We build floor cleaners under contract for a large appliance brand, which reopens our price every year. It wants a robot vacuum cleaner that steers by lidar and also mops, for homes with hard floors, rugs and pets.

1. 60,000 a year. Parts and labour together at most €85 in the first year.
2. It passes under furniture with 110 mm clear. The body is no more than 370 mm across, soft bristles aside, and weighs at most 4.5 kg dry.
3. It turns round in a dead end 400 mm wide, maps rooms in the dark, and sweeps along the foot of a wall.
4. At least 2 kPa of suction at the fan, 0.5 L of dust and 0.2 L of water.
5. Rated at 30 W from a 14.4 V battery that the owner can change with a screwdriver. Two hours on a charge.
6. It cruises at 0.25 m/s or more, crosses 10 mm door sills, stops short of stairs, and feels a touch anywhere across its front.
7. It charges on our present dock, driving in nose first. Two sprung contacts, 66 mm apart, meet its underside 10 mm above the floor and 40 mm (±5) behind its front edge. They give 19 V, 1 A. The dock sends a 38 kHz infrared homing beam.
8. Bin, filter and floor brush come out by hand. A repair shop can change a wheel drive with a screwdriver.
9. The top is flat and deep gloss, and keeps its shine through years of wiping.
10. Plastics that enclose the battery meet UL 94 V-0.
11. We mould plastics and assemble by hand. Moulds may have straight slides but no collapsing cores, and there is money for one tool per part.

## Design

**A circle with a turret in it**

The dead end settles the outline. A D-shaped body takes a wider brush into corners, but at 330 wide with a square front 165 ahead of the axle its corners swing at √(165² + 165²) = 233 mm, so it needs 467 mm to turn. A round body with the wheels on its centre line swings only its own radius. I take 330 across. The bumper stands 3 mm forward, so the front swings at 168 and the robot turns in 336.

The lidar must see over the deck, so height is deck plus turret: 78 + 18 = 96 mm. Over the bin the lidar would cost dust room, since its underside lies at 59.5 and the bin's lid at 70. It goes just ahead of the bin, above the front of the brush chamber. I buy it as a calibrated unit. Three posts carry the turret's cap, and each hides 6 degrees or more. One is dead ahead, where the bumper and an infrared board cover for it. The foot ring is wider than the cap, so the slots mould in a straight pull.

Behind the axle is one drawer: dust, filter, blower and pump, with the water tank welded beneath. A bin lifted out through the top would need a lid cut into the gloss deck. A blower in the chassis would let the bin be rinsed, but the front half is already full of battery, boards and side drives, and it would need a second air joint. So the blower rides in the bin, fed by six spring contacts, and the bin is tipped out and wiped. The dust chamber is about 137 cm² by 46 mm, which leaves 0.6 L beside the filter. The tank is 198 cm² by 12 mm, about 0.23 L after baffles and the ramp at its front, which takes 2 ml. A pump feeds the cloth, because a gravity drip would go on wetting the floor when the robot is parked.

For the top, lacquer and acrylic dull with wiping. I choose 4 mm toughened glass and accept 0.7 kg. Glass and deck expand differently, by about 61e-6 × 25 K × 138 mm = 0.2 mm, so elastic adhesive holds the panel only in a ring bed 0.5 deep.

**Keeping the caster down**

Blower, dirt and water all sit behind the axle. The battery goes in the nose, but that is not enough: I estimate the centre of mass only 3 mm ahead of the axle, and behind it with a full tank. Two steel slugs, 32 × 28.5 and 0.18 kg each, stand 107 mm ahead and move it forward by 0.36 × 107 / 4.0 = 10 mm. That leaves about 13 mm, or 7 with a full tank. Four more cells would do some of this job and lengthen the run, but as ballast steel is far cheaper, and the run needs a larger pack in any case.

**Wheels, sills and stairs**

Brushless hub motors would be neat, but the price rules them out. Each wheel gets a brushed motor and three moulded 12:48 stages, 64:1, which turn 5,200 rpm into 81 rpm, or 0.3 m/s on a 70 mm tyre. The motor gives 4 W / 545 rad/s × 64 = 0.47 N m before losses. Rug and cloth drag I put at 6 N, or 0.1 N m a wheel. To climb a 10 mm sill a wheel carrying 14 N needs 14 × 24.5 mm = 0.34 N m. The driver's current limit allows about 0.8.

At 0.8 N m the last gear sees 48 N at its teeth: 48 / (5.3 × 0.7 × 0.35) = 37 MPa, which glass-filled nylon bears: damp, it breaks at about 110, and cruising asks only 5. The acetal pinion that drives it takes the same force, and its life there needs testing. A ball bearing and a bronze bush carry the axle, at about 25 and 10 N from a 15 N wheel load.

The gear case is also the swing arm. Its pivot lies 55 mm ahead of the axle, and the wheel can drop 28 mm. A spring of 14.2 N acts 45 mm above the pivot, so it presses the wheel down with 14.2 × 45 / 55 = 11.6 N. The arm's own weight adds about 1 N. A wheel carries 13 N or more, so on a flat floor the arm should rest on its upper stop, but with little to spare, and that is to be tested. A drop switch tells when the robot is lifted.

Ahead of the axle, the caster fork ends in a cone and the brush guard in a 30 degree ramp. Behind it the tank hangs 6 mm up and with an upright front would strike a narrow sill, so it has such a ramp too. All three rise past 10 mm and lead over the sill. The mop plate's front edge is bevelled alike, down to 0.5 mm. Cliff sensors look down 29 mm ahead of the caster's contact and 74 mm ahead of the wheels. A stop in 20 mm takes 0.3² / 0.04 = 2.25 m/s², or 9 N from wheels that carry 26. That is friction of 0.35, within the tyres' grip of 0.5 or more on a dry floor.

**Brushes and air**

The roller, 40 × 165, hangs in a hood that sinks 1.5 mm and rises 3.5, so it follows rugs. Its motor gives 10.5 mN m × 6.86 = 0.07 N m through a gear pair and a belt, against 0.05 for 2.5 N of bristle drag. Pinion, gear pins, ball bearing and bush are the wheel drives' own, which saves tools and gives larger orders to re-tender. The guard unclips and the roller pulls off a square peg. Two side brushes reach 46 mm past the body diagonally ahead, and 10 mm past its flanks. They need 0.03 N m, and their gearmotors give 0.06.

The blower's 52 mm impeller at 22,000 rpm has a tip speed of 60 m/s. With a pressure factor of 0.58, 1.2 × 60² × 0.58 gives 2.5 kPa. A rubber boot wipes on a fixed frame while the hood moves, and foam seals that frame to the bin.

**Moulds and the line**

At 60,000 a year a 50 second cycle is 830 hours, so one tool for each large part is enough. Chassis, cover and bumper are PC-ABS of V-0 grade. Deck and rear wall are one moulding, and the bin's opening, open below, needs no slide. The bumper's lower strip is separate, because its tongues and switch fingers reach inward under the shell. Gear cases are glass-filled nylon, and most gears acetal or plain nylon.

Wheel, roller and bin modules are built aside. The chassis takes caster, side drives, wheels, bumper strip, roller and bin, then the main board and lidar. The cover is held 120 mm above while three looped leads are plugged in, and six screws close it from below. The bumper follows, then the battery through its own hatch, and last the side brushes. On the main board only leads of like pin-out share a kind of plug. For a wheel drive the repairer takes off bumper and cover, unplugs the motor, undoes one screw at the spring and one at the pivot, and draws the pivot pin by hand.

**Against the brief**

- Cost: not costed. Brushed motors, shared drive parts, steel ballast and four cells serve it, but parts and labour must be priced against the €85. Volume: met with one tool a part.
- Height 96 (limit 110), body 331 front to back (370), mass 4.0 kg (4.5), turning in 336 (400): met.
- Mapping in the dark: met by the lidar, but for the posts' shadows, which shift as the robot turns. Wall edges: to be tested, since the robot must follow a wall within 10 mm.
- Fan suction 2.5 kPa (2 needed), dust 0.6 L (0.5), water 0.23 L (0.2): met. Suction at the floor is to be tested, with pet hair too. The cloth can't lift, so when mopping the robot must keep off rugs.
- 14.4 V pack behind two screws: met. 30 W: missed on rugs. Roller, wheels and side brushes give 6.3 + 1.7 + 0.9 = 9 W and draw about 15; blower and lidar add 17. There the blower must slow toward 2 kPa, which takes 11 W.
- Two hours: missed at rated power. The pack holds 43 Wh, which is 86 minutes at 30 W. Two hours needs an average below 21.6 W, so reduced suction. The pack must hold 60 Wh instead: four 21700 cells of 5 Ah give 72, but the pocket must grow, the main board above it and the speaker behind it make way, and their price fit the €85.
- Speed 0.3 m/s: met. Sills: torque suffices, but square on, the edge asks for friction of 24.5 / 25 = 0.98. The tyres' lugs must hook on it, or be made deeper; that is to be tested, and so is the tail, where tank and mop hang below 10 mm behind their ramps. The cloth's edge lies free for 7 mm ahead of its tape, and a sill may fold it under, so it must be cut back.
- Stairs: to be tested. Going forward with the caster trailing, a 20 mm stop leaves 9 mm to spare at the nose, or 30 ms of reaction. Just after reversing, the caster's contact lies 12 mm further forward and that margin is gone, so for the first 50 mm the controller must hold the robot to 0.15 m/s. There it stops in 0.15² / (2 × 2.25) = 5 mm and has 12 of the 17 mm to spare. Nothing looks behind, so the controller must let it reverse only over floor it has just crossed, and not over a sill, since the tank has no ramp behind. On floor wetted by the cloth the tyres grip less: when mopping the controller must keep it to 0.25 m/s, where the stop takes 0.25² / 0.04 = 1.6 m/s², and that is to be tested on wet tiles.
- Touch: to be tested at the flanks, and missed at the turret, which stands 18 mm above the bumper. The turret's guard must give when pushed and work a switch; its travel has to be worked out against the gaps to the rotor and to the edge of the glass. The bumper springs absorb 0.02 J of the robot's 0.18 J, and the end stop takes most of the rest.
- Dock: met. The pads lie 66 apart, 10 up and 41 behind the front, and five boards receive the beam. Charging takes 0.8 A × 16.8 V = 13 of the 19 W.
- Bin, filter and roller by hand, wheel drive by screwdriver: met. The side brushes need a screwdriver too.
- Flat, glossy top: met by the glass, but the turret stands above it with a cap of anodised aluminium, and the three polycarbonate keys would dull first, so they get a hard coat. Even so they will dull before the glass. Turret and keys thus miss the need: they want glass faces, and the buyer must be asked about the raised turret. Straight slides: met. V-0: met by chassis and hatch, 1.7 mm or thicker where such grades are rated from 1.5; the battery's connector must be ordered to it.

**Not ready yet for two hours and a touch at the turret**

The model that follows has neither the 60 Wh pack nor a turret guard that gives. Both hold up release, as do the costing, the glass faces and the buyer's answer on the turret.

design.py (build123d, millimetres) builds the pieces and their assembly, and ends with product, the parts list, where each made piece names the folder of its shop programs. Its other words: bodies: what moves as one, the first standing still; joins: how the copies of a body hold; joints: a tree, each at 0 in the pose drawn; stops: copies that meet at the end of a range; couples: gears, screws, belts and cables; followers: pushed along until they touch; rolls: how it runs on the floor; springs: their two ends; cables: drawn only; order: each copy with the way it comes from, and how far; show: about six seconds of the product at work; along: threaded on before the wire is fixed; bends: pressed aside as the other moves; limbs: a latch, tab or flap that bends as part of its piece; yearly: how many are made in a year; spec: the ratings, loads, sizes and flows of such a product; drives: what moves each axis. Part 1 of 4:

FILE: design.py
"""Round robot vacuum and mop with lidar, 330 x 96. Forward is -y, the robot's left is +x."""

from functools import cache
from math import acos, atan2, copysign, cos, degrees, hypot, pi, radians, sin, sqrt, tan

from build123d import *


ADD, CUT, COMMON, ASIDE = Mode.ADD, Mode.SUBTRACT, Mode.INTERSECT, Mode.PRIVATE
SIDES = (1, -1)  # left, right
FAR = 200  # beyond every piece


def polar(r, angle, y=0):
    """The place at radius r, so many degrees to the left of straight ahead, about (0, y)."""
    return r * sin(radians(angle)), y - r * cos(radians(angle))


def swung(point, pivot, angle):
    """A point of a plane, turned about a pivot."""
    u, v, a = point[0] - pivot[0], point[1] - pivot[1], radians(angle)
    return pivot[0] + u * cos(a) - v * sin(a), pivot[1] + u * sin(a) + v * cos(a)


def paired(places):
    return [(side * x, y) for side in SIDES for x, y in places]


# Mouldings and their screws
SHELL, WALL, THIN, DRAFT, LEAD_IN, BAND = 3.5, 2.5, 2, 0.6, 0.3, 2.9
LEAN, SHUT_OFF = tan(radians(DRAFT)), 3  # where the halves of a mould shut on each other, they lean by so many degrees
SHELL_BLEND, BLEND, RIB_BLEND = 1.2, 0.9, 0.6  # radii of inside corners: in the chassis, between thin walls, at ribs and bosses
PILOT, CLEAR, BOSS = 2.3, 3.2, 6.4  # for 2.9 thread-forming screws
SMALL_PILOT, SMALL_CLEAR, SMALL_BOSS = 1.75, 2.4, 4.8  # for 2.2 thread-forming screws

# Body
BODY_R, HEIGHT, DECK = 163, 96, 78
PANEL_R, PANEL_T, DECK_T = 155, 4, 3  # thicknesses
BED_IN, BED_OUT, BED_T = 132, 144, 0.5  # ring bed for the panel's elastic adhesive, which lets the deck expand under the glass
COVER_TOP = DECK - PANEL_T
ROOF = COVER_TOP - DECK_T
COVER_FRONT_R, RIM_R, WALL_FOOT, SKIRT_LOW, DECK_RIBS = 148.7, 158, 28, 37, 63.5
SEAM_Y, SEAM_LEAN, SEAM_GAP = 6, 19, 6
FLOOR, FLOOR_R, LIP_R, LIP_TOP, STEP_Y = 10, 145, 153, 21.8, 26
TRAY = FLOOR + SHELL
TOWERS, TOWER_D, TOWER_TOP, RIB_TOP = [(89, -114), (78, -44), (116, 80)], 11.6, 62, 58
TOWER_FIT, TOWER_ROOM, TOWER_CLEAR = 0.3, 0.9, 3.6  # play of the cover's bosses where they locate it, and elsewhere; ISO 273 coarse
BAY_X, BAY_Y, BAY_WALL, BAY_TOP, RAIL_X, RAIL_TOP = 102, 38, 3.1, 70.5, 96.5, 20
ROLLER_BAY_Y, ROLLER_WALL = -33, (-37.2, -34)  # front edge of the roller's opening, and the wall ahead of it

# Turret and buttons
TURRET_Y, TURRET_R, TURRET_HOLE_R, CAP_R, CAP_T = -24.5, 36.5, 40, 32.5, 0.5
SLOT_LOW, SLOT_HIGH, POST_W, POST_R, POST_ANGLES = 80.5, 89, 4, 33.9, (0, 120, 240)
BUTTON_R, BUTTON_PITCH, BUTTON_TOP = 120, 12.3, 77
BUTTONS = [(*polar(BUTTON_R, k * BUTTON_PITCH), d) for k, d in ((-1, 14), (0, 19), (1, 14))]
WEB_ROOT, WEB_T, WEB_Z, PIP_D, KEY_H, KEY_GAP, KEY_TRAVEL = -102, 1.2, 69.6, 2.4, 1.55, 0.2, 0.25
LIDAR_Z, LIDAR_TOP, LIDAR_FEET = 59.5, 69, [(36, -43.5), (27, -53)]
ROTOR_R, LENS_ANGLE = 30, 84

# Bumper
BUMPER_Y, BUMPER_TRAVEL, BAND_R, BUMPER_IN, FLANGE_R, FLANGE_Z = -3, 5, 165, 160.5, 151.5, 71.5
STRIP_LOW, STRIP_TOP, STRIP_IN = 22, 31.5, 156
WINDOW_LOW, WINDOW_HIGH, WINDOW_R, WINDOW_T, WINDOW_END = 38.5, 62, 162, 1, -21
STRIP_SCREW_R, STRIP_SCREW_ANGLES, STRIP_SEAT = 160.5, (-78, -39, -13, 13, 39, 78), 27.5
EYE_ANGLES, EYE_R, EYE_Z, EYE_BOARD = (-52, -26, 0, 26, 52), 152.4, 50, (28, 20)  # infrared boards
EYE_OPENINGS = [(-3.3, -0.45), (0.45, 3.9)]  # degrees from a board's middle: emitter, receivers
TONGUE_X, TONGUE_POST_Y, TONGUE_END, FINGER_X, FINGER_END = 33, -141, -132, 50, -146.8
BUMPER_SPRING_Z, STUD_D = 29.5, 4

# Wheel modules: places are (y, z) from the axle, x runs outward from the floor of the gear case
TRACK, WHEEL_R, WHEEL_W, HUB_R, LUGS = 235, 35, 18, 31, 20
CASE_X, CASE_DEPTH, CASE_R, MOTOR_END_R = 129.3, 10, 20, 14.3
PIVOT, PIVOT_D, PIVOT_BORE, LUG_X, DROP = (-55, -17), 4, 4.05, -24, 28
PIVOT_L, PIVOT_END, PIVOT_SCREW, PIVOT_SCREW_Z = 50, 135.4, (82.1, -59.9), 18.2  # the pin, and the screw that keeps it in, from the robot's centre
STAGES = [(0.7, 12, 48), (0.6, 12, 48), (0.5, 12, 48)]  # module, pinion, wheel; from the axle to the motor, 64:1
SHIFT, BACKLASH, GEAR_W, GEAR_RIM, GEAR_PIN = 0.3, 0.05, 4.3, 3, 2
LEVEL_A, LEVEL_B, GEARS_END, AXLE_GEAR_W = 0.5, 6.2, 9.5, 5.3
TRAIN_ANGLE = 176
REACHES = [sum(m * (a + b) / 2 for m, a, b in STAGES[:k]) for k in (1, 2, 3)]
SECOND_AT, FIRST_AT, MOTOR_AT = [swung((d, 0), (0, 0), TRAIN_ANGLE) for d in REACHES]
CASE_SCREWS = [swung(p, (0, 0), TRAIN_ANGLE) for p in ((35, -17.8), (35, 17.8), (-20, 7.5))]
HORN, SPRING_X, SPRING_POST_Y, HOOK_POST, HOOK_ROOM, TAIL_Y = (-54, 28), 135, 48, 6, 4.1, 24.5
MOTOR_D, MOTOR_L, MOTOR_HOLES, MOTOR_SHAFT = 24.4, 31, 17, 2  # 370 can, two M2.5 holes
AXLE_SQUARE, PLATE_FACE, GEAR_PIN_L, BUSH = 5.6, 0.9, 13.8, (6, 8, 3)  # the gear pins are needle rollers to DIN 5402-3

# Caster, side brushes, sensors, battery
CASTER_Y, CASTER_TRAIL, CASTER_R, WELL_D, WELL_TOP, SOCKET_TOP = -123, 6, 10, 33.5, 29, 39
BRUSH_AT, BRUSH_R, SLEEVE_R, TUFT_Z, BRUSH_ARMS = (95, -94), 80, 28, 6.5, (0, 120, 240)
BRUSH_POSE = (-11, 24)
GEARMOTOR_ANGLE, GEARMOTOR_EARS, GEARMOTOR_EAR_Z = 145, (-13, 45), 23
# The nose sensor leads the caster's contact by 29 mm, the flank sensors lead the wheels by 74; a stop from 300 mm/s takes 20.
CLIFFS, CLIFF_SIZE, CLIFF_EAR, CLIFF_EAR_Z = [(0, -145.6, 5, 0), (115, -74, 0, 57), (-115, -74, 0, 123)], (16, 8), -12, 19  # x, y, rise, turn
SWITCH_H, SWITCH_DEPTH, SWITCH_HOLES, SWITCH_BACK, SWITCH_LUGS, PLUNGER, SWITCH_STROKE = 6.4, 15, 9.5, 7, 3, 9.5, 9
BUMP_SWITCH, DROP_SWITCH = (FINGER_X, FINGER_END + 0.3 + PLUNGER, 26.3), (100, -67.3, 34.5)  # middle of the plunger's face, underside
PAD_AT, PAD_SIZE, PAD_T, PAD_TAB = (33, -127), (16, 18), 0.4, 4
SPEAKER_Y, SPEAKER_D, LEAD_X = -48.3, 20, 21
PACK, PACK_Y, PACK_Z, POCKET_TOP, HATCH_SCREW_X = (70, 38, 38), -82, 12, 51, 45
PACK_KEY_Y, PACK_KEY = -8, (2, 3.2)  # groove in the pack's right end, deep and wide
BLADES, BLADES_W, BLADES_X, BLADES_Z, BLADES_SCREW = 7, 22, 18, 32, (LEAD_X, PACK_Y - 29)  # the pack's connector
BLADE_PITCH, PACK_PAD_W = 3, 2  # wherever the pack lies in its pocket, no blade reaches a second pad
WEIGHT_AT, WEIGHT_D, WEIGHT_Z, WEIGHT_H, WEIGHT_TAP = (68, -107.5), 32, 25.5, 28.5, (3, 2.5, 10)  # M3, its drill and depth

# Roller module: places in the drive are (y, z) from the roller's axis
ROLLER_Y, ROLLER_R, ROLLER_L, ROLLER_X, CORE_R, CHEVRON, ROW_ROOT = 2, 20, 165, 4, 10.5, 4, 8.7
HOOD_X, HOOD_R, HOOD_LOW, DOME_X, DOME_Y, DOME_TOP = (-82, 94), 23.5, 6.5, 41, 27, 48.5
THROAT, THROAT_Z, THROAT_END = (74, 17), 36.5, 32.5
FRAME_X, FRAME_Y, FRAME_T, FRAME_LOW, FRAME_TOP, FRAME_GUIDE_X = 49.5, 34.3, 1.6, 16, 62, 46
# The hood hangs on its pivots with 2 N on the floor. From where the brush first touches it can sink 1.5 mm and rise 3.5.
FLOAT_PIVOT, SINK, FLOAT, EAR_X, REST_X, REST_Z = (-43, THROAT_Z), 1.9, 4.5, 60, 74, 24
CLIP_XS, CLIP_W, CLIP_Z, GUARD_LOW, GUARD_BACK = (-49, 49), 12, 21, 4, 28.7
RAMP_FOOT, RAMP_TOP, RAMP_ANGLE = -20.5, FLOOR + 0.5, 30
DRIVE_STAGE, PULLEYS, BELT_PITCH, BELT_W = (0.5, 12, 36), (14, 32), 2, 4  # 6.9:1; 2GT belt, 114 long
IDLER_AT = (-7, 32.8)
DRIVE_MOTOR_AT = (IDLER_AT[0] - DRIVE_STAGE[0] * sum(DRIVE_STAGE[1:]) / 2, IDLER_AT[1])
DRIVE_DEPTH, DRIVE_SCREWS, DRIVE_MOUNTS = 13, [(-18.6, 2), (6, 38), (15.4, 3)], [(-17.5, 17.5), (17.5, 17.5)]

# Bin, tank and mop
BIN_X, BIN_Y, BIN_TOP, BIN_WALL, PARTITION = 101.5, 39, 68, 1.8, 2.4
BIN_FLOOR = RAIL_TOP + THIN
DIVIDE_X, DIVIDE_Y, CORRIDOR_X = 13, 76, 84
FILTER_Y, FILTER, FILTER_TAB = 116.5, (8, 62, 42.5), (28, 10)
FAN_AT, FAN_D, FAN_Z, FAN_H, FAN_EAR_Z, FAN_EARS, FAN_ANGLE = (52, 112), 65, 30, 35, 44, [(21, 88), (84, 90), (23, 139)], 155
FAN_MOUTH, SEAL_T, NOZZLE, NOZZLE_Z, GRILLE_ZS = 33, 4, (34, 22), 44, (36, 40, 44, 48, 52)
LATCH_W, LATCH_Y, LATCH_Z, LATCH_TRAVEL, LATCH_SILL = 22, 151, 46, 2.5, 44.5
GRIP_X, GRIP_Y, GRIP_NOTCH = 42, 146, (17, 36)
FILLER_AT, FILLER_D, FILLER_SLOT, PLUG_DEPTH = (-88, 113), 14, (-92, -82, 107, 122), 10
RISER_AT, RISER_TOP = (-83.3, 127), 54
PUMP_AT, SPIGOTS = (92.5, 62), [(90, 110), (89, 119)]  # suction, delivery; for 3 x 5 hose
CONTACT_X, CONTACT_Z, CONTACT_W = 92.5, 54, 9
TANK_X, TANK_Y, TANK_R, TANK_LOW = 96, 41, 160, 6
TANK_RAMP, MOP_RAMP = 48.5, 75  # where the leading ramps of tank and mop plate reach their undersides
MOP_Y, MOP_R, CLOTH_T, CLOTH_FITTED, TAPE_T, MOP_STUDS, TAPE_YS = 72, 156, 4.5, 3, 0.8, [(-70, 88), (70, 88), (0, 142)], (84, 128)
DRIPS, DRIP_Y, MOP_TAB = (-60, -20, 20, 60), 103, (12, 82, 106)

# Boards
BOARD_T, BOARD_CORNER, MAIN_Z, HUNG_Z = 1.6, 2, 55.5, 66.5
MAIN_BOARD, MAIN_HOLES = (-66, 66, -127, -63), paired([(48, -72), (48, -112)])
BUTTON_BOARD, BUTTON_HOLES = (-36, 36, -139, -93), paired([(13, -98), (15, -134)])
NAV_BOARD, NAV_HOLES = (56, 96, -32, 20), [(60, -28), (92, -28), (60, 9), (92, 9)]
BOARDS = {"Main board": MAIN_BOARD, "Button board": BUTTON_BOARD, "Navigation board": NAV_BOARD, "Infrared board": (-EYE_BOARD[0] / 2, EYE_BOARD[0] / 2, -EYE_BOARD[1] / 2, EYE_BOARD[1] / 2)}
SERIES = {"XH": (2.5, 4.9, 11.5, 6.1), "PH": (2, 5.9, 7.6, 5.5), "GH": (1.25, 4.5, 4.1, 4.25)}  # JST side-entry sockets: pitch, width beyond the pins, depth, height
SOCKET_INSET, PLUG_OUT = 1, 2
SOCKETS = {  # board, series and ways, edge of the board, place along it; on one board, only like pin-outs share a kind of plug
    "battery": ("Main board", "XH7", "front", LEAD_X), "pads": ("Main board", "PH3", "front", -15), "bumper": ("Main board", "GH11", "front", 0), "buttons": ("Main board", "GH9", "front", -28.6),
    "bin": ("Main board", "PH7", "back", 34), "link": ("Main board", "GH8", "back", 58), "roller": ("Main board", "PH4", "back", -58), "speaker": ("Main board", "GH3", "back", -36.6),
    **{f"{word} {name}": ("Main board", kind, word, y) for word in ("left", "right") for name, kind, y in (("wheel", "PH6", -82.5), ("brush", "PH2", -96), ("drop", "GH2", -104.5), ("side cliff", "GH4", -113))},
    "nose cliff": ("Main board", "GH4", "front", 38), "left bump": ("Main board", "GH2", "front", FINGER_X), "right bump": ("Main board", "GH2", "front", -FINGER_X),
    "keys": ("Button board", "GH8", "right", -131), "navigation": ("Navigation board", "GH8", "front", 80), "lidar": ("Navigation board", "GH4", "left", -14), "eye": ("Infrared board", "GH5", "front", 0),
}


def socket_on_board(name):
    """The middle of a socket's mouth on its board, and the way it is turned from facing -y."""
    board, _, edge, along = SOCKETS[name]
    x0, x1, y0, y1 = BOARDS[board]
    return {"front": (along, y0 + SOCKET_INSET, 0), "left": (x1 - SOCKET_INSET, along, 90), "back": (along, y1 - SOCKET_INSET, 180), "right": (x0 + SOCKET_INSET, along, -90)}[edge]


def seam_y(z, top=SEAM_Y):
    """Where a leaning seam passes the height z."""
    return top + (DECK - z) * tan(radians(SEAM_LEAN))


# Outlines


def rect(x0, x1, y0, y1, r=0):
    with BuildSketch(mode=ASIDE) as sketch:
        with Locations(((x0 + x1) / 2, (y0 + y1) / 2)):
            RectangleRounded(abs(x1 - x0), abs(y1 - y0), r) if r else Rectangle(abs(x1 - x0), abs(y1 - y0))
    return sketch.sketch


def centred(x, y, w, h, r=0):
    return rect(x - w / 2, x + w / 2, y - h / 2, y + h / 2, r)


def disc(x, y, d):
    with BuildSketch(mode=ASIDE) as sketch:
        with Locations((x, y)):
            Circle(d / 2)
    return sketch.sketch


def polygon(*points):
    """A third number rounds that corner."""
    with BuildSketch(mode=ASIDE) as sketch:
        with BuildLine():
            Polyline(*[point[:2] for point in points], close=True)
        make_face()
        for u, v, r in [point for point in points if len(point) == 3]:
            fillet(sketch.vertices().sort_by_distance((u, v, 0))[0], r)
    return sketch.sketch


def around(*circles):
    """The outline of a belt laid round circles (x, y, r), given counter-clockwise."""
    normals = [atan2(b[1] - a[1], b[0] - a[0]) - acos((a[2] - b[2]) / hypot(b[0] - a[0], b[1] - a[1])) for a, b in zip(circles, circles[1:] + circles[:1])]
    on = lambda c, a: (c[0] + c[2] * cos(a), c[1] + c[2] * sin(a))
    with BuildSketch(mode=ASIDE) as sketch:
        with BuildLine():
            for k, circle in enumerate(circles):
                start, end = normals[k - 1], normals[k]
                ThreePointArc(on(circle, start), on(circle, start + (end - start) % (2 * pi) / 2), on(circle, end))
                Line(on(circle, end), on(circles[(k + 1) % len(circles)], end))
        make_face()
    return sketch.sketch


def segment(r, x0, x1, y0):
    """What a circle about the robot's axis leaves of the strip from x0 to x1, behind y0."""
    with BuildSketch(mode=ASIDE) as sketch:
        Circle(r)
        add(rect(x0, x1, y0, FAR), mode=COMMON)
    return sketch.sketch


def grown(outline, by):
    face = Face(outline.face().outer_wire().offset_2d(by, kind=Kind.INTERSECTION))
    return face if face.normal_at().Z > 0 else -face


def rounded(outline, by):
    """An outline grown with arcs about its corners."""
    with BuildSketch(mode=ASIDE) as sketch:
        add(outline)
        offset(amount=by)
    return sketch.sketch


def eased(outline, r):
    """An outline with all its corners rounded."""
    with BuildSketch(mode=ASIDE) as sketch:
        add(outline)
        fillet(sketch.vertices(), r)
    return sketch.sketch


def toothed(module, teeth, shift, gap_first=False):
    """A 20 degree involute gear with a tooth (or a gap) on +x."""
    pitch, pressure = module * teeth / 2, radians(20)
    base, root, tip = pitch * cos(pressure), pitch - (1.25 - shift) * module, pitch + (1 + shift) * module
    involute = lambda a: tan(a) - a
    half = lambda r: (pi * module / 2 + 2 * shift * module * tan(pressure) - BACKLASH) / (2 * pitch) + involute(pressure) - involute(acos(min(base / r, 1)))
    start = max(base, root)
    flank = [start, (2 * start + tip) / 3, tip]
    at = lambda r, a: (r * cos(a), r * sin(a))
    with BuildSketch(mode=ASIDE) as sketch:
        with BuildLine() as line:
            edges = []
            for k in range(teeth):
                a = 2 * pi * (k + gap_first / 2) / teeth
                up, down = [at(r, a - half(r)) for r in flank], [at(r, a + half(r)) for r in reversed(flank)]
                gap = [down[-1], at(root, a + half(root)), at(root, a + 2 * pi / teeth - half(root)), at(start, a + 2 * pi / teeth - half(start))]
                gap = gap if root < base else gap[1:3]
                edges += [Edge.make_three_point_arc(*up), Edge.make_line(up[-1], down[0]), Edge.make_three_point_arc(*down), *map(Edge.make_line, gap, gap[1:])]
            add(edges)
        make_face()
    return sketch.sketch


def pulley_r(teeth):
    return teeth * BELT_PITCH / (2 * pi) - 0.25


def grooved(teeth):
    """A 2GT pulley."""
    with BuildSketch(mode=ASIDE) as sketch:
        Circle(pulley_r(teeth))
        with PolarLocations(pulley_r(teeth) - 0.15, teeth):
            Circle(0.6, mode=CUT)
    return sketch.sketch


# Features. Outlines across z are (x, y), across x (y, z), across y (x, z).

PLANES = {"z": Plane.XY, "x": Plane.YZ, "y": Plane.XZ}


def prism(outline, a, b, mode=ADD, along="z", draft=DRAFT):
    """Extrudes an outline from a to b; it narrows toward b by the draft, or widens if that is negative."""
    if along == "y":
        a, b = -a, -b
    if draft < 0:
        outline, a, b, draft = grown(outline, abs(b - a) * tan(radians(-draft))), b, a, -draft
    solid = extrude(outline, abs(b - a), taper=draft, mode=ASIDE)
    add(PLANES[along].location * Pos(0, 0, a) * (solid if b > a else solid.mirror(Plane.XY)), mode=mode)


def straight(outline, a, b, mode=ADD, along="z"):
    prism(outline, a, b, mode, along, 0)


def posts(places, d, a, b, mode=ADD, along="z", draft=DRAFT):
    """Round bosses or holes, d across at a."""
    if along == "y":
        a, b = -a, -b
    frames = [PLANES[along].location * Location(Plane((u, v, a), (1, 0, 0), (0, 0, b - a))) for u, v in places]
    shape = Solid.make_cone(d / 2, d / 2 - abs(b - a) * tan(radians(draft)), abs(b - a)) if draft else Solid.make_cylinder(d / 2, abs(b - a))
    add([frame * shape for frame in frames], mode=mode)


def holes(places, d, a, b, along="z"):
    posts(places, d, a, b, CUT, along, 0)


def bores(places, d, mouth, floor, along="z"):
    """Holes with a lead-in at their mouth."""
    holes(places, d, mouth, floor, along)
    posts(places, d + 2 * LEAD_IN, mouth, mouth + copysign(LEAD_IN + 0.1, floor - mouth), CUT, along, 45)


def pilots(places, d, mouth, floor, along="z"):
    """Cored holes for thread-forming screws: d across where the thread bites, with draft and a lead-in."""
    posts(places, d + 0.06, mouth, floor, CUT, along)
    posts(places, d + 2 * LEAD_IN, mouth, mouth + copysign(LEAD_IN + 0.1, floor - mouth), CUT, along, 45)


def seat(d, mouth, floor, along="z"):
    """A bearing's seat: a cone leads into a straight band."""
    band = floor - copysign(BAND, floor - mouth)
    holes(ORIGIN, d, band, floor, along)
    posts(ORIGIN, d + 2 * LEAD_IN, mouth, band + (band - mouth) / 4, CUT, along, degrees(atan2(LEAD_IN, abs(band - mouth))))


def journal(d, root, end):
    """A shaft's end: a straight band and a cone that leads in."""
    band = root + copysign(min(BAND, abs(end - root) - LEAD_IN), end - root)
    rod(d, root, band)
    posts(ORIGIN, d, band, end, draft=degrees(atan2(LEAD_IN, abs(end - band))))


def rod(d, a, b, mode=ADD):
    posts([(0, 0)], d, a, b, mode, "z", 0)


def turned(*profile, mode=ADD, y=0, arc=360, start=-90):
    """Revolves a profile of (r, z) about the upright axis through (0, y)."""
    solid = revolve(Plane.XZ * polygon(*profile), Axis.Z, arc, mode=ASIDE)
    add(Pos(0, y) * Rot(0, 0, start + 180 * (arc == 360)) * solid, mode=mode)


def behind(top):
    """The side view of all that lies behind a leaning seam."""
    return polygon((seam_y(0, top), 0), (FAR, 0), (FAR, HEIGHT), (seam_y(HEIGHT, top), HEIGHT))


def inside_corners(builder):
    """The edges at which two faces of a piece meet in a sharp inside corner."""
    normals, corners = {}, ShapeList()
    for face in builder.faces():
        for edge in face.edges():
            normal = face.normal_at(edge @ 0.5)
            if normal.cross(normals.setdefault(edge, normal)).dot(edge % 0.5) < -0.3:
                corners.append(edge)
    return corners


def within(edges, x=(-FAR, FAR), y=(-FAR, FAR), z=(-FAR, FAR)):
    """The edges whose middles lie between limits."""
    return ShapeList(edge for edge in edges if all(low <= v <= high for v, (low, high) in zip(edge @ 0.5, (x, y, z))))


def upright(edges, axis=Axis.Z):
    """The edges that run along an axis, but for their draft."""
    return ShapeList(edge for edge in edges if abs((edge @ 1 - edge @ 0).dot(axis.direction)) > 0.99 * edge.length)


def near(level):
    return level - 0.05, level + 0.05


ORIGIN = [(0, 0)]

# Chassis


@cache
def chassis_inside():
    """The room that ribs and towers may fill: it ends within the floor's sloping skirt."""
    with BuildPart() as room:
        turned((0, FLOOR), (FLOOR_R - 1, FLOOR), (160.2, 26.2), (159.3, DECK), (0, DECK))
    return room.part


def eye_spans():
    """Along x, each eye of a wheel's pivot: its bridge, and the saddle beside it."""
    inner, outer = CASE_X + LUG_X - 0.3, CASE_X + 0.3
    return [((inner - 3, inner), (inner - 6, inner - 3)), ((outer, outer + 3), (outer + 3, outer + 6))]


def switch_holes(switch, facing):
    return [(switch[0] + side * SWITCH_HOLES / 2, switch[1] - facing * SWITCH_BACK) for side in SIDES]


def gearmotor_ears():
    return [swung((BRUSH_AT[0] + d, BRUSH_AT[1]), BRUSH_AT, GEARMOTOR_ANGLE) for d in GEARMOTOR_EARS]


def cliff_ears():
    return [(*swung((x + CLIFF_EAR, y), (x, y), angle), CLIFF_EAR_Z + rise) for x, y, rise, angle in CLIFFS]


PIVOT_AT = (PIVOT[0], WHEEL_R + PIVOT[1])
POCKET = centred(0, PACK_Y, PACK[0] + 2, PACK[1] + 2, 2)
POCKET_FRONT = PACK_Y - PACK[1] / 2 - 1 - WALL
SPRING_SEAT = POCKET_FRONT - 0.5
HATCH = centred(0, PACK_Y, 2 * HATCH_SCREW_X + 14, PACK[1] + 7, 4)
FLOAT_SCREW, SPRING_Z = (EAR_X + 6, FLOAT_PIVOT[0] - 5), WHEEL_R + HORN[1]
FLOAT_SCREW_Z = FLOAT_PIVOT[1] + 2.2


def blades_notch(mode=ADD):
    prism(centred(BLADES_X, POCKET_FRONT + 1.5, BLADES_W + 0.1, 6), BLADES_Z, MAIN_Z, mode, draft=-SHUT_OFF)


@cache
def chassis_hollows():
    """Everything that opens to the underside: battery pocket, caster well, towers, and the windows under eyes and studs."""
    bore = PIVOT_D / 2 + 0.05
    with BuildPart() as hollows:
        prism(POCKET, FLOOR - 1, POCKET_TOP)
        posts([(0, CASTER_Y)], WELL_D, FLOOR - 1, WELL_TOP)
        fillet(within(hollows.edges(), z=near(WELL_TOP)) + within(hollows.edges(), z=near(POCKET_TOP)), SHELL_BLEND)
        prism(centred(-PACK[0] / 2 - 1, PACK_Y + PACK_KEY_Y, 2 * PACK_KEY[0] + 0.4, PACK_KEY[1] - 1.4), FLOOR - 1, POCKET_TOP, CUT, draft=-DRAFT)  # rib that keys the pack
        with BuildPart() as recess:
            straight(HATCH, FLOOR - 1, FLOOR + THIN)
            fillet(recess.edges().group_by(Axis.Z)[-1], RIB_BLEND)
        posts(paired([(HATCH_SCREW_X, PACK_Y)]), 10.4, FLOOR - 1, FLOOR + 4.5)
        posts(paired(TOWERS), 7.8, FLOOR - 1, TOWER_TOP - WALL)
        posts(paired(LIDAR_FEET), 4.8, FLOOR - 1, LIDAR_Z - 10)
        posts(MAIN_HOLES, 4.8, FLOOR - 1, MAIN_Z - 10)
        posts(paired([FLOAT_SCREW]), 4.8, FLOOR - 1, FLOAT_SCREW_Z - 9)
        posts(paired([WEIGHT_AT]), 6.6, FLOOR - 1, WEIGHT_Z - 3)
        posts(paired([(SPRING_X, SPRING_POST_Y)]), 6, FLOOR - 1, SPRING_Z - 10)
        for side in SIDES:
            for (a, b), _ in eye_spans():
                with BuildPart():
                    straight(around((PIVOT_AT[0], 0, bore + PIVOT_AT[1] * sin(radians(SHUT_OFF))), (*PIVOT_AT, bore)), side * (a - 1), side * (b + 1), along="x")
                    prism(rect(side * a, side * b, PIVOT_AT[0] - 5, PIVOT_AT[0] + 5), PIVOT_AT[1] + bore + 0.1, FLOOR - 1, COMMON, draft=-SHUT_OFF)
            with BuildPart():
                prism(rect(side * TONGUE_X - 1.5, side * TONGUE_X + 1.5, SPRING_SEAT - 5.5, SPRING_SEAT + 1), BUMPER_SPRING_Z - STUD_D / 2, FLOOR - 1, draft=-SHUT_OFF)
                prism(rect(-FAR, FAR, -FAR, SPRING_SEAT), BUMPER_SPRING_Z - STUD_D / 2, FLOOR - 1, COMMON, draft=-DRAFT)
    return hollows.part


def make_chassis():
    """Tray with the bin's bay, wheel wells, battery pocket and every seat"""
    with BuildPart() as tray:
        turned((0, FLOOR), (FLOOR_R, FLOOR), (BODY_R - 0.5, WALL_FOOT - 0.5), (BODY_R - 0.5, WALL_FOOT), (0, WALL_FOOT))
        with BuildPart(mode=CUT):
            turned((0, TRAY), (FLOOR_R - 1.3, TRAY, SHELL), (BODY_R - 3.8, WALL_FOOT + 1), (0, WALL_FOOT + 1))
            with BuildPart(mode=CUT):
                turned((LIP_R - WALL, 0), (FAR, 0), (FAR, DECK), (LIP_R - WALL, DECK))
                prism(rect(-FAR - 9, FAR + 9, -FAR - 9, STEP_Y + WALL + 0.5), 0, DECK, COMMON, draft=1)
        fillet(within(inside_corners(tray), y=(-FAR, 0), z=(TRAY + 2, LIP_TOP)), BLEND)
        with BuildPart(mode=CUT):  # the bumper's room
            turned((LIP_R, 0), (FAR, 0), (FAR, DECK), (140, DECK), (140, LIP_TOP), (LIP_R, LIP_TOP))
            prism(rect(-FAR - 9, FAR + 9, -FAR - 9, STEP_Y + 0.8), DECK, 0, COMMON, draft=1)
        prism(rect(-BAY_X - 1.5, BAY_X + 1.5, ROLLER_BAY_Y, FAR), FLOOR, WALL_FOOT + 1, CUT, draft=-DRAFT)
        for s in SIDES:  # wheel openings
            prism(polygon(*[(s * x, y) for x, y in ((106.5, -38), (126.3, -38), (126.3, -49), (142.5, -49), (144.3, -36), (144.3, TAIL_Y), (127.5, TAIL_Y), (127.5, 40), (106.5, 40))]), FLOOR, WALL_FOOT, CUT, draft=-DRAFT)
    with BuildPart() as chassis:
        # The left half: bay walls, ribs, and the towers and posts that they tie
        prism(rect(BAY_X, BAY_X + BAY_WALL, -26, FAR), FLOOR, ROOF - 0.3)
        prism(rect(-5, BAY_X + 2, BAY_Y - BAY_WALL, BAY_Y), FLOOR, ROOF - 0.3)
        prism(rect(BAY_X + 2, FAR, SPRING_POST_Y - 1.7, SPRING_POST_Y + 1.7), FLOOR, RIB_TOP)  # back and outer wall of the wheel well
        prism(rect(145, 148.8, -34, SPRING_POST_Y), FLOOR, 67)
        for y in ((SPRING_POST_Y + TOWERS[2][1]) / 2, TOWERS[2][1]):  # ribs of the flank
            prism(rect(BAY_X + 2, FAR, y - 1.7, y + 1.7), FLOOR, RIB_TOP)
        prism((disc(0, 0, 313.6) - disc(0, 0, 306)) & rect(0, FAR, SPRING_POST_Y - 1.7, 101.7), FLOOR, ROOF - 0.3)  # inner wall of the flank
        prism(rect(BAY_X + 2, 118, 98.3, 101.7), FLOOR, RIB_TOP)
        for start, end, top in ((-5, 44, 54), (40, EAR_X - 3, 36), (EAR_X + 2.5, 86, 36), (84, BAY_X + 2, 21)):  # front wall of the roller's bay
            prism(rect(start, end, *ROLLER_WALL), FLOOR, top)
        for (x, y), end, top in ((TOWERS[2], SPRING_POST_Y, RIB_TOP), (LIDAR_FEET[0], ROLLER_WALL[1] - 1, 50), (LIDAR_FEET[1], PACK_Y + 21, 50), (MAIN_HOLES[1], -97, 50)):  # ties of towers and posts
            prism(rect(x - 1.6, x + 1.6, y, end), FLOOR, top)
        prism(rect(PACK[0] / 2 - 1.5, PACK[0] / 2 + 1.5, LIDAR_FEET[0][1], PACK_Y + 21), FLOOR, 50)
        prism(rect(PACK[0] / 2 + 2, MAIN_HOLES[1][0], -101.5, -98.5), FLOOR, 50)
        prism(rect(PACK[0] / 2 + 2, MAIN_HOLES[0][0], MAIN_HOLES[0][1] - 1.5, MAIN_HOLES[0][1] + 1.5), FLOOR, 50)
        posts(TOWERS[2:], TOWER_D, FLOOR, TOWER_TOP + 1.5)
        posts(LIDAR_FEET, 8.6, FLOOR, LIDAR_Z)
        posts(MAIN_HOLES[:2], 8.4, FLOOR, MAIN_Z)
        posts([(SPRING_X, SPRING_POST_Y)], 10, FLOOR, SPRING_Z - HOOK_ROOM)
        prism(rect(FRAME_GUIDE_X - 1, FRAME_X + 4, FRAME_Y - 3, FRAME_Y + 2), FLOOR, RIB_TOP)
        prism(grown(POCKET, WALL), FLOOR, POCKET_TOP + THIN)
        posts([(0, CASTER_Y)], WELL_D + 2 * THIN, FLOOR, WELL_TOP + WALL)
        prism(rect(-9, 9, POCKET_FRONT - 3, POCKET_FRONT + 1), FLOOR, WELL_TOP + WALL)  # joins the well to the pocket
        corners = within(upright(inside_corners(chassis)), x=(0, FAR))
        fillet(corners - within(corners, x=(145.9, FAR), y=(0, SPRING_POST_Y)), SHELL_BLEND)
        add(chassis_inside(), mode=COMMON)
        add(tray.part)
        split(bisect_by=Plane.YZ)
        roots = within(inside_corners(chassis), z=near(TRAY))
        fillet(within(roots, y=(-FAR, ROLLER_BAY_Y)) + within(roots, x=(BAY_X, FAR), y=(0, TAIL_Y)), BLEND)
        roots = within(inside_corners(chassis), y=(SPRING_POST_Y, 100), z=near(TRAY))
        fillet(within(roots, x=(BAY_X, TOWERS[2][0])) + within(roots, y=(66, FAR)), RIB_BLEND)  # floors between the flank's ribs
        # Rail, stops, eyes and bosses
        with BuildPart():
            straight(rect(BAY_X + 0.5, BAY_X + 2, ROLLER_BAY_Y - 2, -24), FLOOR, TRAY)
            straight(rect(RAIL_X + 1, BAY_X + 1, BAY_Y - 1, 98), FLOOR, TRAY)
            prism(rect(RAIL_X, RAIL_X + 2.2, BAY_Y - 1, 118), FLOOR, RAIL_TOP)
            prism(rect(REST_X - 1.2, REST_X + 1.2, GUARD_BACK + 2.5, bin_front(REST_Z) + (REST_Z - FLOOR) * LEAN), FLOOR, REST_Z)  # rest of the hood, stop of the bin
            posts(TOWERS[:2], TOWER_D, FLOOR, TOWER_TOP + 1.5)
            prism(rect(TOWERS[1][0] - 1.6, TOWERS[1][0] + 1.6, TOWERS[1][1], ROLLER_WALL[1] - 1), FLOOR, 36)
            posts([(SPRING_X, SPRING_POST_Y)], HOOK_POST, SPRING_Z - HOOK_ROOM, SPRING_Z + HOOK_ROOM)
            posts(gearmotor_ears(), BOSS, FLOOR, GEARMOTOR_EAR_Z)
            posts([PIVOT_SCREW], 5.6, FLOOR, PIVOT_SCREW_Z)
            posts(switch_holes(BUMP_SWITCH, -1), SMALL_BOSS, FLOOR, BUMP_SWITCH[2])
            posts(switch_holes(DROP_SWITCH, 1), SMALL_BOSS, FLOOR, DROP_SWITCH[2])
            posts([(TONGUE_X, TONGUE_POST_Y)], 6.1, FLOOR, STRIP_LOW + WALL + 0.3)
            prism(centred(TONGUE_X, TONGUE_POST_Y, 12, 1.6), FLOOR, STRIP_LOW)
            prism(rect(TONGUE_X - 1, TONGUE_X + 1, TONGUE_POST_Y - 7, TONGUE_POST_Y), FLOOR, LIP_TOP - 0.3)  # ties the bumper's stop to the lip
            posts([WEIGHT_AT], 11, FLOOR, WEIGHT_Z)
            posts([FLOAT_SCREW], 8.4, FLOOR, FLOAT_SCREW_Z)
            prism(rect(EAR_X + 1.3, EAR_X + 4.9, FLOAT_SCREW[1], ROLLER_WALL[1] - 1), FLOOR, FLOAT_SCREW_Z)
            for (bridge, saddle), beyond in zip(eye_spans(), (0, WALL)):  # the outer eye is blind and stops the pin
                straight(around((PIVOT_AT[0], 5, 4.7), (*PIVOT_AT, 4.4)), min(bridge + saddle), max(bridge + saddle) + beyond, along="x")
            prism(rect(TONGUE_X - 4, TONGUE_X + 4, SPRING_SEAT - (BUMPER_SPRING_Z - FLOOR) * LEAN, POCKET_FRONT + 2), FLOOR, BUMPER_SPRING_Z + 4)
            prism(rect(TONGUE_X - 1, TONGUE_X + 1, SPRING_SEAT - 5, POCKET_FRONT + 1), BUMPER_SPRING_Z - STUD_D / 2, BUMPER_SPRING_Z + STUD_D / 2)
            posts([(HATCH_SCREW_X, PACK_Y)], 14.4, FLOOR, FLOOR + 6.5)
            posts([(HATCH_SCREW_X, PACK_Y)], BOSS, FLOOR + 6.5, FLOOR + 15)
            add(chassis_inside(), mode=COMMON)
        corners = inside_corners(chassis)
        roots, (x, y) = within(corners, z=near(TRAY)), TOWERS[1]
        bosses = within(roots, x=(FINGER_X - 8, BAY_X + 10), y=(-FAR, PIVOT_SCREW[1] + 4)).filter_by(lambda edge: edge.is_closed) + within(roots, x=(x - 6, x), y=(y - 6, y))
        grooves = within(roots, x=(RAIL_X, BAY_X + 1), y=(BAY_Y + 10, FAR)) + within(corners, x=(148, LIP_R), y=(-1, 1))
        fillet(bosses + grooves, RIB_BLEND)
        straight(around((*FLOAT_PIVOT, 2.1), (FLOAT_PIVOT[0], FLOAT_PIVOT[1] + 8, 2.25)), EAR_X, EAR_X + 11, CUT, "x")
        for _, saddle in eye_spans():
            straight(around((*PIVOT_AT, PIVOT_D / 2 + 0.05), (PIVOT_AT[0], 30, 2.2)), *saddle, CUT, "x")
        mirror(about=Plane.YZ)
        # On the centre line
        with BuildPart():
            for x, y, z in cliff_ears():
                posts([(x, y)], SMALL_BOSS, FLOOR, z)
            add(chassis_inside(), mode=COMMON)
        prism(grown(HATCH, THIN), FLOOR, FLOOR + 2 * THIN + 0.5)
        posts([(0, CASTER_Y)], 8.5, WELL_TOP, SOCKET_TOP)
        fillet(within(inside_corners(chassis), x=(-5, 5), y=(-FAR, POCKET_FRONT + 1), z=near(WELL_TOP + WALL)), BLEND)
        posts([BLADES_SCREW], SMALL_BOSS + 0.4, FLOOR, BLADES_Z)
        prism(rect(LEAD_X - 0.9, LEAD_X + 0.9, BLADES_SCREW[1], POCKET_FRONT + 1), FLOOR, BLADES_Z - 1)
        posts([(0, SPEAKER_Y)], SPEAKER_D + 4.4, FLOOR, TRAY + 3)
        holes([(0, SPEAKER_Y)], SPEAKER_D + 0.2, TRAY, TRAY + 3)
        add(chassis_hollows(), mode=CUT)
        # Notches for the throat and its frame, the bin's contacts and the pack's connector
        prism(centred(0, BAY_Y - 3, 2 * FRAME_GUIDE_X, 14), FRAME_LOW, ROOF, CUT, draft=-DRAFT)
        prism(centred(0, FRAME_Y + FRAME_T / 2, 2 * FRAME_X + 0.3, FRAME_T + 0.1), FRAME_LOW, ROOF, CUT, draft=-DRAFT)
        prism(centred(CONTACT_X, BAY_Y - 1, CONTACT_W + 0.1, 10), CONTACT_Z, ROOF, CUT, draft=-DRAFT)
        blades_notch(CUT)
        # Holes
        holes(paired(TOWERS), TOWER_CLEAR, TOWER_TOP - 3, TOWER_TOP)
        bores(paired(TOWERS[::2]), BOSS + TOWER_ROOM, TOWER_TOP + 1.5, TOWER_TOP)
        (x, y), r, slack = TOWERS[1], (BOSS + TOWER_FIT) / 2, (TOWER_ROOM - TOWER_FIT) / 2  # a round seat and a slot locate the cover
        bores([(x, y)], 2 * r, TOWER_TOP + 1.5, TOWER_TOP)
        straight(around((-x - slack, y, r), (-x + slack, y, r)), TOWER_TOP, TOWER_TOP + 1.5, CUT)
        prism(around((-x - slack, y, r + LEAD_IN), (-x + slack, y, r + LEAD_IN)), TOWER_TOP + 1.5, TOWER_TOP + 1.1, CUT, draft=45)
        holes(paired([WEIGHT_AT]), CLEAR, WEIGHT_Z - 4, WEIGHT_Z)
        pilots([BLADES_SCREW], SMALL_PILOT, BLADES_Z, BLADES_Z - 8.5)
        pilots(paired(LIDAR_FEET), PILOT, LIDAR_Z, LIDAR_Z - 11)
        pilots(MAIN_HOLES, PILOT, MAIN_Z, MAIN_Z - 11)
        pilots(paired([(SPRING_X, SPRING_POST_Y)]), PILOT, SPRING_Z + HOOK_ROOM, SPRING_Z - 11)
        pilots(paired(gearmotor_ears()), PILOT, GEARMOTOR_EAR_Z, TRAY + 1)
        for x, y, z in cliff_ears():
            pilots([(x, y)], SMALL_PILOT, z, z - 5.5)
        pilots(paired(switch_holes(BUMP_SWITCH, -1)), SMALL_PILOT, BUMP_SWITCH[2], TRAY + 1)
        pilots(paired(switch_holes(DROP_SWITCH, 1)), SMALL_PILOT, DROP_SWITCH[2], TRAY + 6)
        pilots(paired([(TONGUE_X, TONGUE_POST_Y)]), PILOT, STRIP_LOW + WALL + 0.3, TRAY + 1.5)
        pilots(paired([FLOAT_SCREW]), PILOT, FLOAT_SCREW_Z, FLOAT_SCREW_Z - 10)
        pilots(paired([PIVOT_SCREW]), PILOT, PIVOT_SCREW_Z, FLOOR + 1.2)
        pilots(paired([(HATCH_SCREW_X, PACK_Y)]), PILOT, FLOOR + 4.5, FLOOR + 13)
        holes([(0, CASTER_Y)], 4.15, WELL_TOP - 1, SOCKET_TOP)
        holes(paired([BRUSH_AT]), 14.2, FLOOR - 1, TRAY + 2)
        for x, long in ((-5.8, 12), (0, 17.5), (5.8, 12)):
            prism(centred(x, SPEAKER_Y, 4.2, long, 2), TRAY, FLOOR, CUT)
        with Locations(*[Location((x, y), angle) for x, y, _, angle in CLIFFS]):
            prism(centred(0, 0, CLIFF_SIZE[0] + 0.3, CLIFF_SIZE[1] + 0.3, 1), FLOOR, WELL_TOP + WALL, CUT, draft=-DRAFT)
        with Locations(*paired([PAD_AT])):
            straight(centred(0, 0, PAD_SIZE[0] + 0.4, PAD_SIZE[1] + 0.4, 1), FLOOR, FLOOR + PAD_T, CUT)
            for s in SIDES:
                prism(centred(0, s * (PAD_SIZE[1] / 2 - 0.5), PAD_TAB + 0.6, 1.6), FLOOR, TRAY + 0.1, CUT, draft=-DRAFT)
    return chassis.part


def bin_front(z):
    return BIN_Y + (BIN_TOP - z) * LEAN


def make_battery_cover():
    """Flush hatch with two sunk screws"""
    screws = paired([(HATCH_SCREW_X, 0)])
    with BuildPart() as cover:
        straight(Pos(0, -PACK_Y) * grown(HATCH, -0.25), 0, THIN)
        chamfer(cover.edges().group_by(Axis.Z)[-1], LEAD_IN)
        posts(screws, 9.9, THIN, 4.5)
        holes(screws, 6.4, 0, 2.6)
        holes(screws, CLEAR, 0, 5)
    return cover.part




def make_counterweight():
    with BuildPart() as weight:
        rod(WEIGHT_D, 0, WEIGHT_H)
        rod(WEIGHT_TAP[0], 0, WEIGHT_TAP[2] - 2, CUT)
        rod(WEIGHT_TAP[1], 0, WEIGHT_TAP[2], CUT)
    return weight.part


PAD_FOLD = 2.5
PAD_RISE = SHELL + PAD_T + PAD_FOLD - PAD_T - (2 - pi / 2) * 1.5 * PAD_T  # of a tab before it is folded


def charging_pad(folded):
    """Contact plate whose two tabs pass through the floor and are folded over it"""
    half, high = PAD_SIZE[1] / 2, SHELL + PAD_T if folded else 2 * PAD_RISE
    with BuildPart() as pad:
        with BuildSketch(Plane.YZ):
            add(rect(-half, half, 0, high, 2 * PAD_T))
            add(rect(-half + PAD_T, half - PAD_T, PAD_T, high - PAD_T, PAD_T), mode=CUT)
            add(rect(-half + PAD_FOLD, half - PAD_FOLD, SHELL / 2, high) if folded else rect(-half, half, PAD_RISE, high), mode=CUT)
        extrude(amount=PAD_TAB / 2, both=True)
        straight(centred(0, 0, PAD_SIZE[0], 2 * (half - 3 * PAD_T), 0.3), 0, PAD_T)
    return pad.part


def make_charging_pad():
    return charging_pad(folded=True)


PACK_PAD = (50, 18, 1.5)


def make_battery_pad():
    with BuildPart() as pad:
        straight(centred(0, 0, *PACK_PAD[:2], 2), 0, PACK_PAD[2])
    return pad.part


# Top


def hood_stop():
    """Where the back of the hood's dome stands when the roller has floated up, (y, z)."""
    return swung((DOME_Y - 4, DOME_TOP), FLOAT_PIVOT, FLOAT)


def bay_opening(mode=ADD):
    prism(rect(-BAY_X - 0.6, BAY_X + 0.6, BAY_Y + 40, FAR), 0, BAY_TOP, mode, draft=0.65)


def adhesive_bed(mode=ADD):
    turned((BED_IN, COVER_TOP), (BED_IN + BED_T, COVER_TOP - BED_T), (BED_OUT - BED_T, COVER_TOP - BED_T), (BED_OUT, COVER_TOP), mode=mode)


def make_top_cover():
    """Deck, rim and rear side wall in one moulding."""
    with BuildPart() as cover:
        turned((0, ROOF), (160.1, ROOF, SHELL_BLEND), (BODY_R - WALL + 0.1, WALL_FOOT), (BODY_R + 0.2, WALL_FOOT), (BODY_R - 0.3, 74.5), (160, DECK), (RIM_R + 0.2, DECK), (RIM_R, COVER_TOP), (0, COVER_TOP))
        straight(behind(SEAM_Y), -FAR, FAR, COMMON, "x")
        bay_opening(CUT)
        rod(2 * COVER_FRONT_R, ROOF, COVER_TOP)
        adhesive_bed(CUT)
        for start in (-27, 182):  # ledges under the bumper's flange
            turned((146.5, FLANGE_Z - 0.2), (146.6, FLANGE_Z - 2.7), (154.5, FLANGE_Z - 2.7), (154.5, FLANGE_Z - 0.2), arc=25, start=start)
        with BuildPart():  # front skirt, open at the towers and for the bumper's lead
            turned((144.2, ROOF), (144.6, SKIRT_LOW), (147.3, SKIRT_LOW), (147.7, ROOF))
            prism(rect(-FAR, FAR, -FAR, -78), ROOF, SKIRT_LOW, COMMON)
            posts(paired(TOWERS[:1]), 14, SKIRT_LOW, ROOF, CUT)
            prism(centred(0, -146, 20, 10), SKIRT_LOW, 64, CUT)
        with BuildPart():  # ribs of the bay's ceiling
            with GridLocations(24, 1, 9, 1):
                straight(rect(-0.8, 0.8, BAY_Y + 2, FAR), BAY_TOP - 0.1, ROOF)
            with GridLocations(1, 24, 1, 5):
                straight(centred(0, 94, 2 * BAY_X - 4, 1.6), BAY_TOP - 0.1, ROOF)
            rod(2 * LATCH_Y - 4, 0, ROOF, COMMON)
        with BuildPart():  # ribs under the deck
            for s in SIDES:
                for x, back in ((56, -37), (78, -46), (100, -37), (118, -42)):
                    prism(rect(s * x - 1, s * x + 1, back, -FAR), ROOF, DECK_RIBS)
                for y, inner in ((-60, 42), (-82, -1), (-104, 42)):
                    prism(rect(s * inner, s * 118, y - 1, y + 1), ROOF, DECK_RIBS)
                for y in (60, 96):
                    prism(rect(s * (BAY_X + 5), s * (sqrt(150 ** 2 - y ** 2) - 2), y - 1, y + 1), ROOF, DECK_RIBS)
            straight(disc(0, 0, 291) + rect(-FAR, FAR, 0, FAR), 0, ROOF, COMMON)
        # Bosses and stops
        posts(paired(TOWERS), BOSS + 0.2, ROOF, TOWER_TOP)
        posts(BUTTON_HOLES + NAV_HOLES, SMALL_BOSS, ROOF, HUNG_Z)
        for s in SIDES:
            prism(rect(s * (CASE_X - 2.2), s * CASE_X, -14, 0), ROOF, WHEEL_R + CASE_R)
        stop_y, stop_z = hood_stop()
        prism(rect(-36, -16, stop_y - 2, stop_y + (ROOF - stop_z) * LEAN), ROOF, stop_z)
        straight(rect(-7, 7, LATCH_Y + 2.5, 159.9), BAY_TOP, ROOF + 1.3, CUT)  # catch of the bin's latch
        pilots(paired(TOWERS), PILOT, TOWER_TOP, ROOF)
        pilots(BUTTON_HOLES + NAV_HOLES, SMALL_PILOT, HUNG_Z, ROOF + 1.1)
        posts([(0, TURRET_Y)], 2 * ROTOR_R + 2.4, ROOF, COVER_TOP, CUT)
        holes([polar(POST_R, a, TURRET_Y) for a in POST_ANGLES], SMALL_CLEAR, ROOF, COVER_TOP)
        for x, y, d in BUTTONS:
            posts([(x, y)], d + 0.3, ROOF, COVER_TOP, CUT)
    return cover.part


def make_top_panel():
    """Toughened glass with ground edges."""
    with BuildPart() as panel:
        turned((0, 0), (PANEL_R, 0), (PANEL_R - 0.05, PANEL_T), (0, PANEL_T))
        fillet(panel.edges().sort_by(Axis.Z)[-1], 1)
        for x, y, d in [(0, TURRET_Y, 2 * TURRET_HOLE_R - 1.4), *BUTTONS]:
            with Locations((x, y)):
                turned((0, 0), (d / 2 + 0.3, 0), (d / 2 + 0.3, PANEL_T - 0.6), (d / 2 + 0.9, PANEL_T), (0, PANEL_T), mode=CUT)
    return panel.part

def post_outline(foot, head):
    """A turret post seen from outside, flaring into the ring at its foot or into the cap at its head."""
    blend, way = 2.5, 1 if head > foot else -1
    with BuildSketch(mode=ASIDE) as sketch:
        add(polygon((-POST_W / 2 + 0.1, foot), (POST_W / 2 - 0.1, foot), (POST_W / 2 + 0.1, head), (6, head), (6, head + way), (-6, head + way), (-6, head), (-POST_W / 2 - 0.1, head)))
        fillet([v for v in sketch.vertices() if abs(v.Y - head) < 0.01 and abs(v.X) < 3], blend)
    return sketch.sketch


def shut_off(z):
    """The radius at which the turret's slots part inside from outside."""
    return TURRET_R + 0.1 + (SLOT_HIGH - z) * tan(radians(SHUT_OFF))


def turret_bore():
    """The room within the foot ring and the slots, (r, z)."""
    return (0, COVER_TOP), (shut_off(SLOT_LOW) + (SLOT_LOW - COVER_TOP) * LEAN, COVER_TOP), (shut_off(SLOT_LOW), SLOT_LOW), (shut_off(SLOT_HIGH), SLOT_HIGH)


def make_turret_guard():
    """Cap, three posts and foot ring. The ring is wider than the cap, so that the slots need no slides."""
    ring, foot = shut_off(SLOT_HIGH), turret_bore()[1][0]
    with BuildPart() as guard:
        with PolarLocations(0, 3):
            straight(post_outline(COVER_TOP, SLOT_HIGH), -TURRET_R - 2, -TURRET_R + THIN, along="y")
        turned(*turret_bore(), (0, SLOT_HIGH), mode=COMMON)
        with BuildPart():
            with PolarLocations(0, 3):
                straight(post_outline(SLOT_HIGH, SLOT_LOW), -TURRET_R - 3, -TURRET_R + 2, along="y")
            turned((shut_off(SLOT_LOW), SLOT_LOW), (ring + 1.3, SLOT_LOW), (ring + 0.9, SLOT_LOW + 3), (ring, SLOT_HIGH), mode=COMMON)
        turned((foot, COVER_TOP), (ring + 2, COVER_TOP), (ring + 1.9, SLOT_LOW - 1), (ring + 1.3, SLOT_LOW), (shut_off(SLOT_LOW), SLOT_LOW))
        turned((0, HEIGHT - WALL), (TURRET_R - 3.5, HEIGHT - WALL), (TURRET_R - 2.1, HEIGHT - 3.5), (TURRET_R - THIN, SLOT_HIGH), (ring, SLOT_HIGH), (TURRET_R, HEIGHT - 2), (CAP_R + 0.8, HEIGHT), (0, HEIGHT))
        with PolarLocations(0, 3):
            prism(rect(-1.85, 1.85, -TURRET_R + 1, -POST_R + 2.2, 0.8), COVER_TOP, HEIGHT - WALL + 0.1, draft=-DRAFT)
        pilots([polar(POST_R, a) for a in POST_ANGLES], SMALL_PILOT, COVER_TOP, COVER_TOP + 8)
        rod(2 * CAP_R + 0.3, HEIGHT - CAP_T, HEIGHT, CUT)
    return guard.part


def make_cap_disc():
    with BuildPart() as cap:
        rod(2 * CAP_R, 0, CAP_T)
    return cap.part


def make_button_web():
    """Three caps on springy arms, each with a pip over its switch. The caps' tops are hard-coated."""
    bar = [hole for hole in BUTTON_HOLES if hole[1] > WEB_ROOT]
    with BuildPart() as web:
        straight(rect(-30, 30, WEB_ROOT, WEB_ROOT + 8, 1), WEB_Z, ROOF)
        posts(bar, SMALL_BOSS + 2.6, WEB_Z, HUNG_Z)
        holes(bar, SMALL_BOSS + 0.15, HUNG_Z, ROOF)
        for x, y, d in BUTTONS:
            straight(rect(x - 2, x + 2, y, WEB_ROOT + 1), WEB_Z, WEB_Z + WEB_T)
            posts([(x, y)], d - 0.5, WEB_Z, BUTTON_TOP)
            posts([(x, y)], d - 3.3, WEB_Z, BUTTON_TOP - 1.5, CUT)
            posts([(x, y)], PIP_D, BUTTON_TOP - 1, HUNG_Z + KEY_H + KEY_GAP)
        fillet([e for e in web.edges().filter_by(GeomType.CIRCLE) if abs(e.center().Z - BUTTON_TOP) < 0.01], 0.4)
    return web.part


# Bumper


@cache
def bumper_room():
    """The inside of the bumper's shell; it is wider under the band and in the end blocks."""
    with BuildPart() as room:
        turned((0, STRIP_TOP - 1), (BAND_R - 2.4, STRIP_TOP - 1), (BAND_R - 2.9, FLANGE_Z, BLEND), (0, FLANGE_Z), y=BUMPER_Y)
        prism(rect(-FAR, FAR, seam_y(WINDOW_LOW, WINDOW_END) + 2, FAR), STRIP_TOP - 1, DECK, COMMON)
        turned((0, STRIP_TOP - 1), (BAND_R - WALL, STRIP_TOP - 1), (BAND_R - WALL - 0.1, 35, SHELL_BLEND), (BUMPER_IN, 36.5), (BUMPER_IN - 0.4, FLANGE_Z, WALL), (FLANGE_R, FLANGE_Z), (FLANGE_R, DECK), (0, DECK), y=BUMPER_Y)
    return room.part


def eye_openings(mode=ADD):
    """The openings behind the window through which the infrared boards look."""
    for angle in EYE_ANGLES:
        for edges in EYE_OPENINGS:
            (x0, y0), (x1, y1) = [polar(BUMPER_IN, angle + edge, BUMPER_Y) for edge in edges]
            prism(rect(x0, x1, EYE_Z - 2, EYE_Z + 8), max(y0, y1) + 1, min(y0, y1) - 4, mode, "y", -1)


def make_bumper():
    rim = [(159.3, DECK), (RIM_R + 0.1, DECK), (RIM_R, COVER_TOP - 0.3, BLEND), (0, COVER_TOP - 0.3), (0, STRIP_TOP), (BAND_R, STRIP_TOP)]
    wide, high = EYE_BOARD[0] / 2, EYE_BOARD[1] / 2
    with BuildPart() as bumper:
        turned(*rim, (BAND_R - 0.45, 74), (161, DECK), y=BUMPER_Y)  # end blocks
        straight(behind(WINDOW_END), -FAR, FAR, COMMON, "x")
        turned(*rim, (BAND_R - 0.1, WINDOW_LOW - 1), (WINDOW_R + WINDOW_T, WINDOW_LOW - 0.2), (WINDOW_R, WINDOW_LOW), (WINDOW_R, WINDOW_HIGH), (BODY_R + 0.1, WINDOW_HIGH + 0.3), (BODY_R, 72), y=BUMPER_Y)
        add(bumper_room(), mode=CUT)
        straight(behind(SEAM_Y - SEAM_GAP), -FAR, FAR, CUT, "x")
        # Screw bosses and the slotted ribs of the infrared boards
        with Locations(*[Location((0, BUMPER_Y), a) for a in STRIP_SCREW_ANGLES]):
            prism(rect(-2.2, 2.2, -BAND_R + 2, -STRIP_SCREW_R + 2.2, 1), STRIP_TOP, 37.5, draft=-DRAFT)
            prism(rect(-2.26, 2.26, -BUMPER_IN - 0.8, -STRIP_SCREW_R + 2.27, 1), 37.5, FLANGE_Z + 0.5, draft=-DRAFT)
            pilots([(0, -STRIP_SCREW_R)], SMALL_PILOT, STRIP_TOP, WINDOW_LOW + 4)
        with Locations(*[Location((0, BUMPER_Y), a) for a in EYE_ANGLES]):
            for s in SIDES:
                prism(rect(s * (wide - 1), s * (wide + 1.4), -BUMPER_IN, -EYE_R + 1.5), EYE_Z - high, FLANGE_Z + 0.5, draft=-DRAFT)
        fillet(within(upright(inside_corners(bumper)), y=(-FAR, WINDOW_END), z=(EYE_Z, EYE_Z + high)), RIB_BLEND)
        with Locations(*[Location((0, BUMPER_Y), a) for a in EYE_ANGLES]):
            prism(rect(-wide - 0.05, wide + 0.05, -EYE_R - BOARD_T - 0.05, -EYE_R + 0.05), EYE_Z + high, EYE_Z - high - 1, CUT, draft=-DRAFT)
        eye_openings(CUT)
        with Locations(*[Location((0, BUMPER_Y), a) for a in EYE_ANGLES]):  # baffles between emitter and receivers
            prism(rect(-0.7, 0.7, -BUMPER_IN, -EYE_R - BOARD_T - 0.4), EYE_Z - 3, FLANGE_Z + 0.5, draft=-DRAFT)
    return bumper.part


def window_arc(z):
    """Half the window's length at the height z, along its middle layer."""
    r = WINDOW_R + WINDOW_T / 2
    return r * acos((BUMPER_Y - seam_y(z, WINDOW_END - 0.3)) / r)


def make_window():
    with BuildPart() as window:
        turned((WINDOW_R, WINDOW_LOW + 0.1), (WINDOW_R + WINDOW_T, WINDOW_LOW + 0.1), (WINDOW_R + WINDOW_T, WINDOW_HIGH - 0.1), (WINDOW_R, WINDOW_HIGH - 0.1), y=BUMPER_Y)
        straight(behind(WINDOW_END - 0.3), -FAR, FAR, CUT, "x")
    return window.part
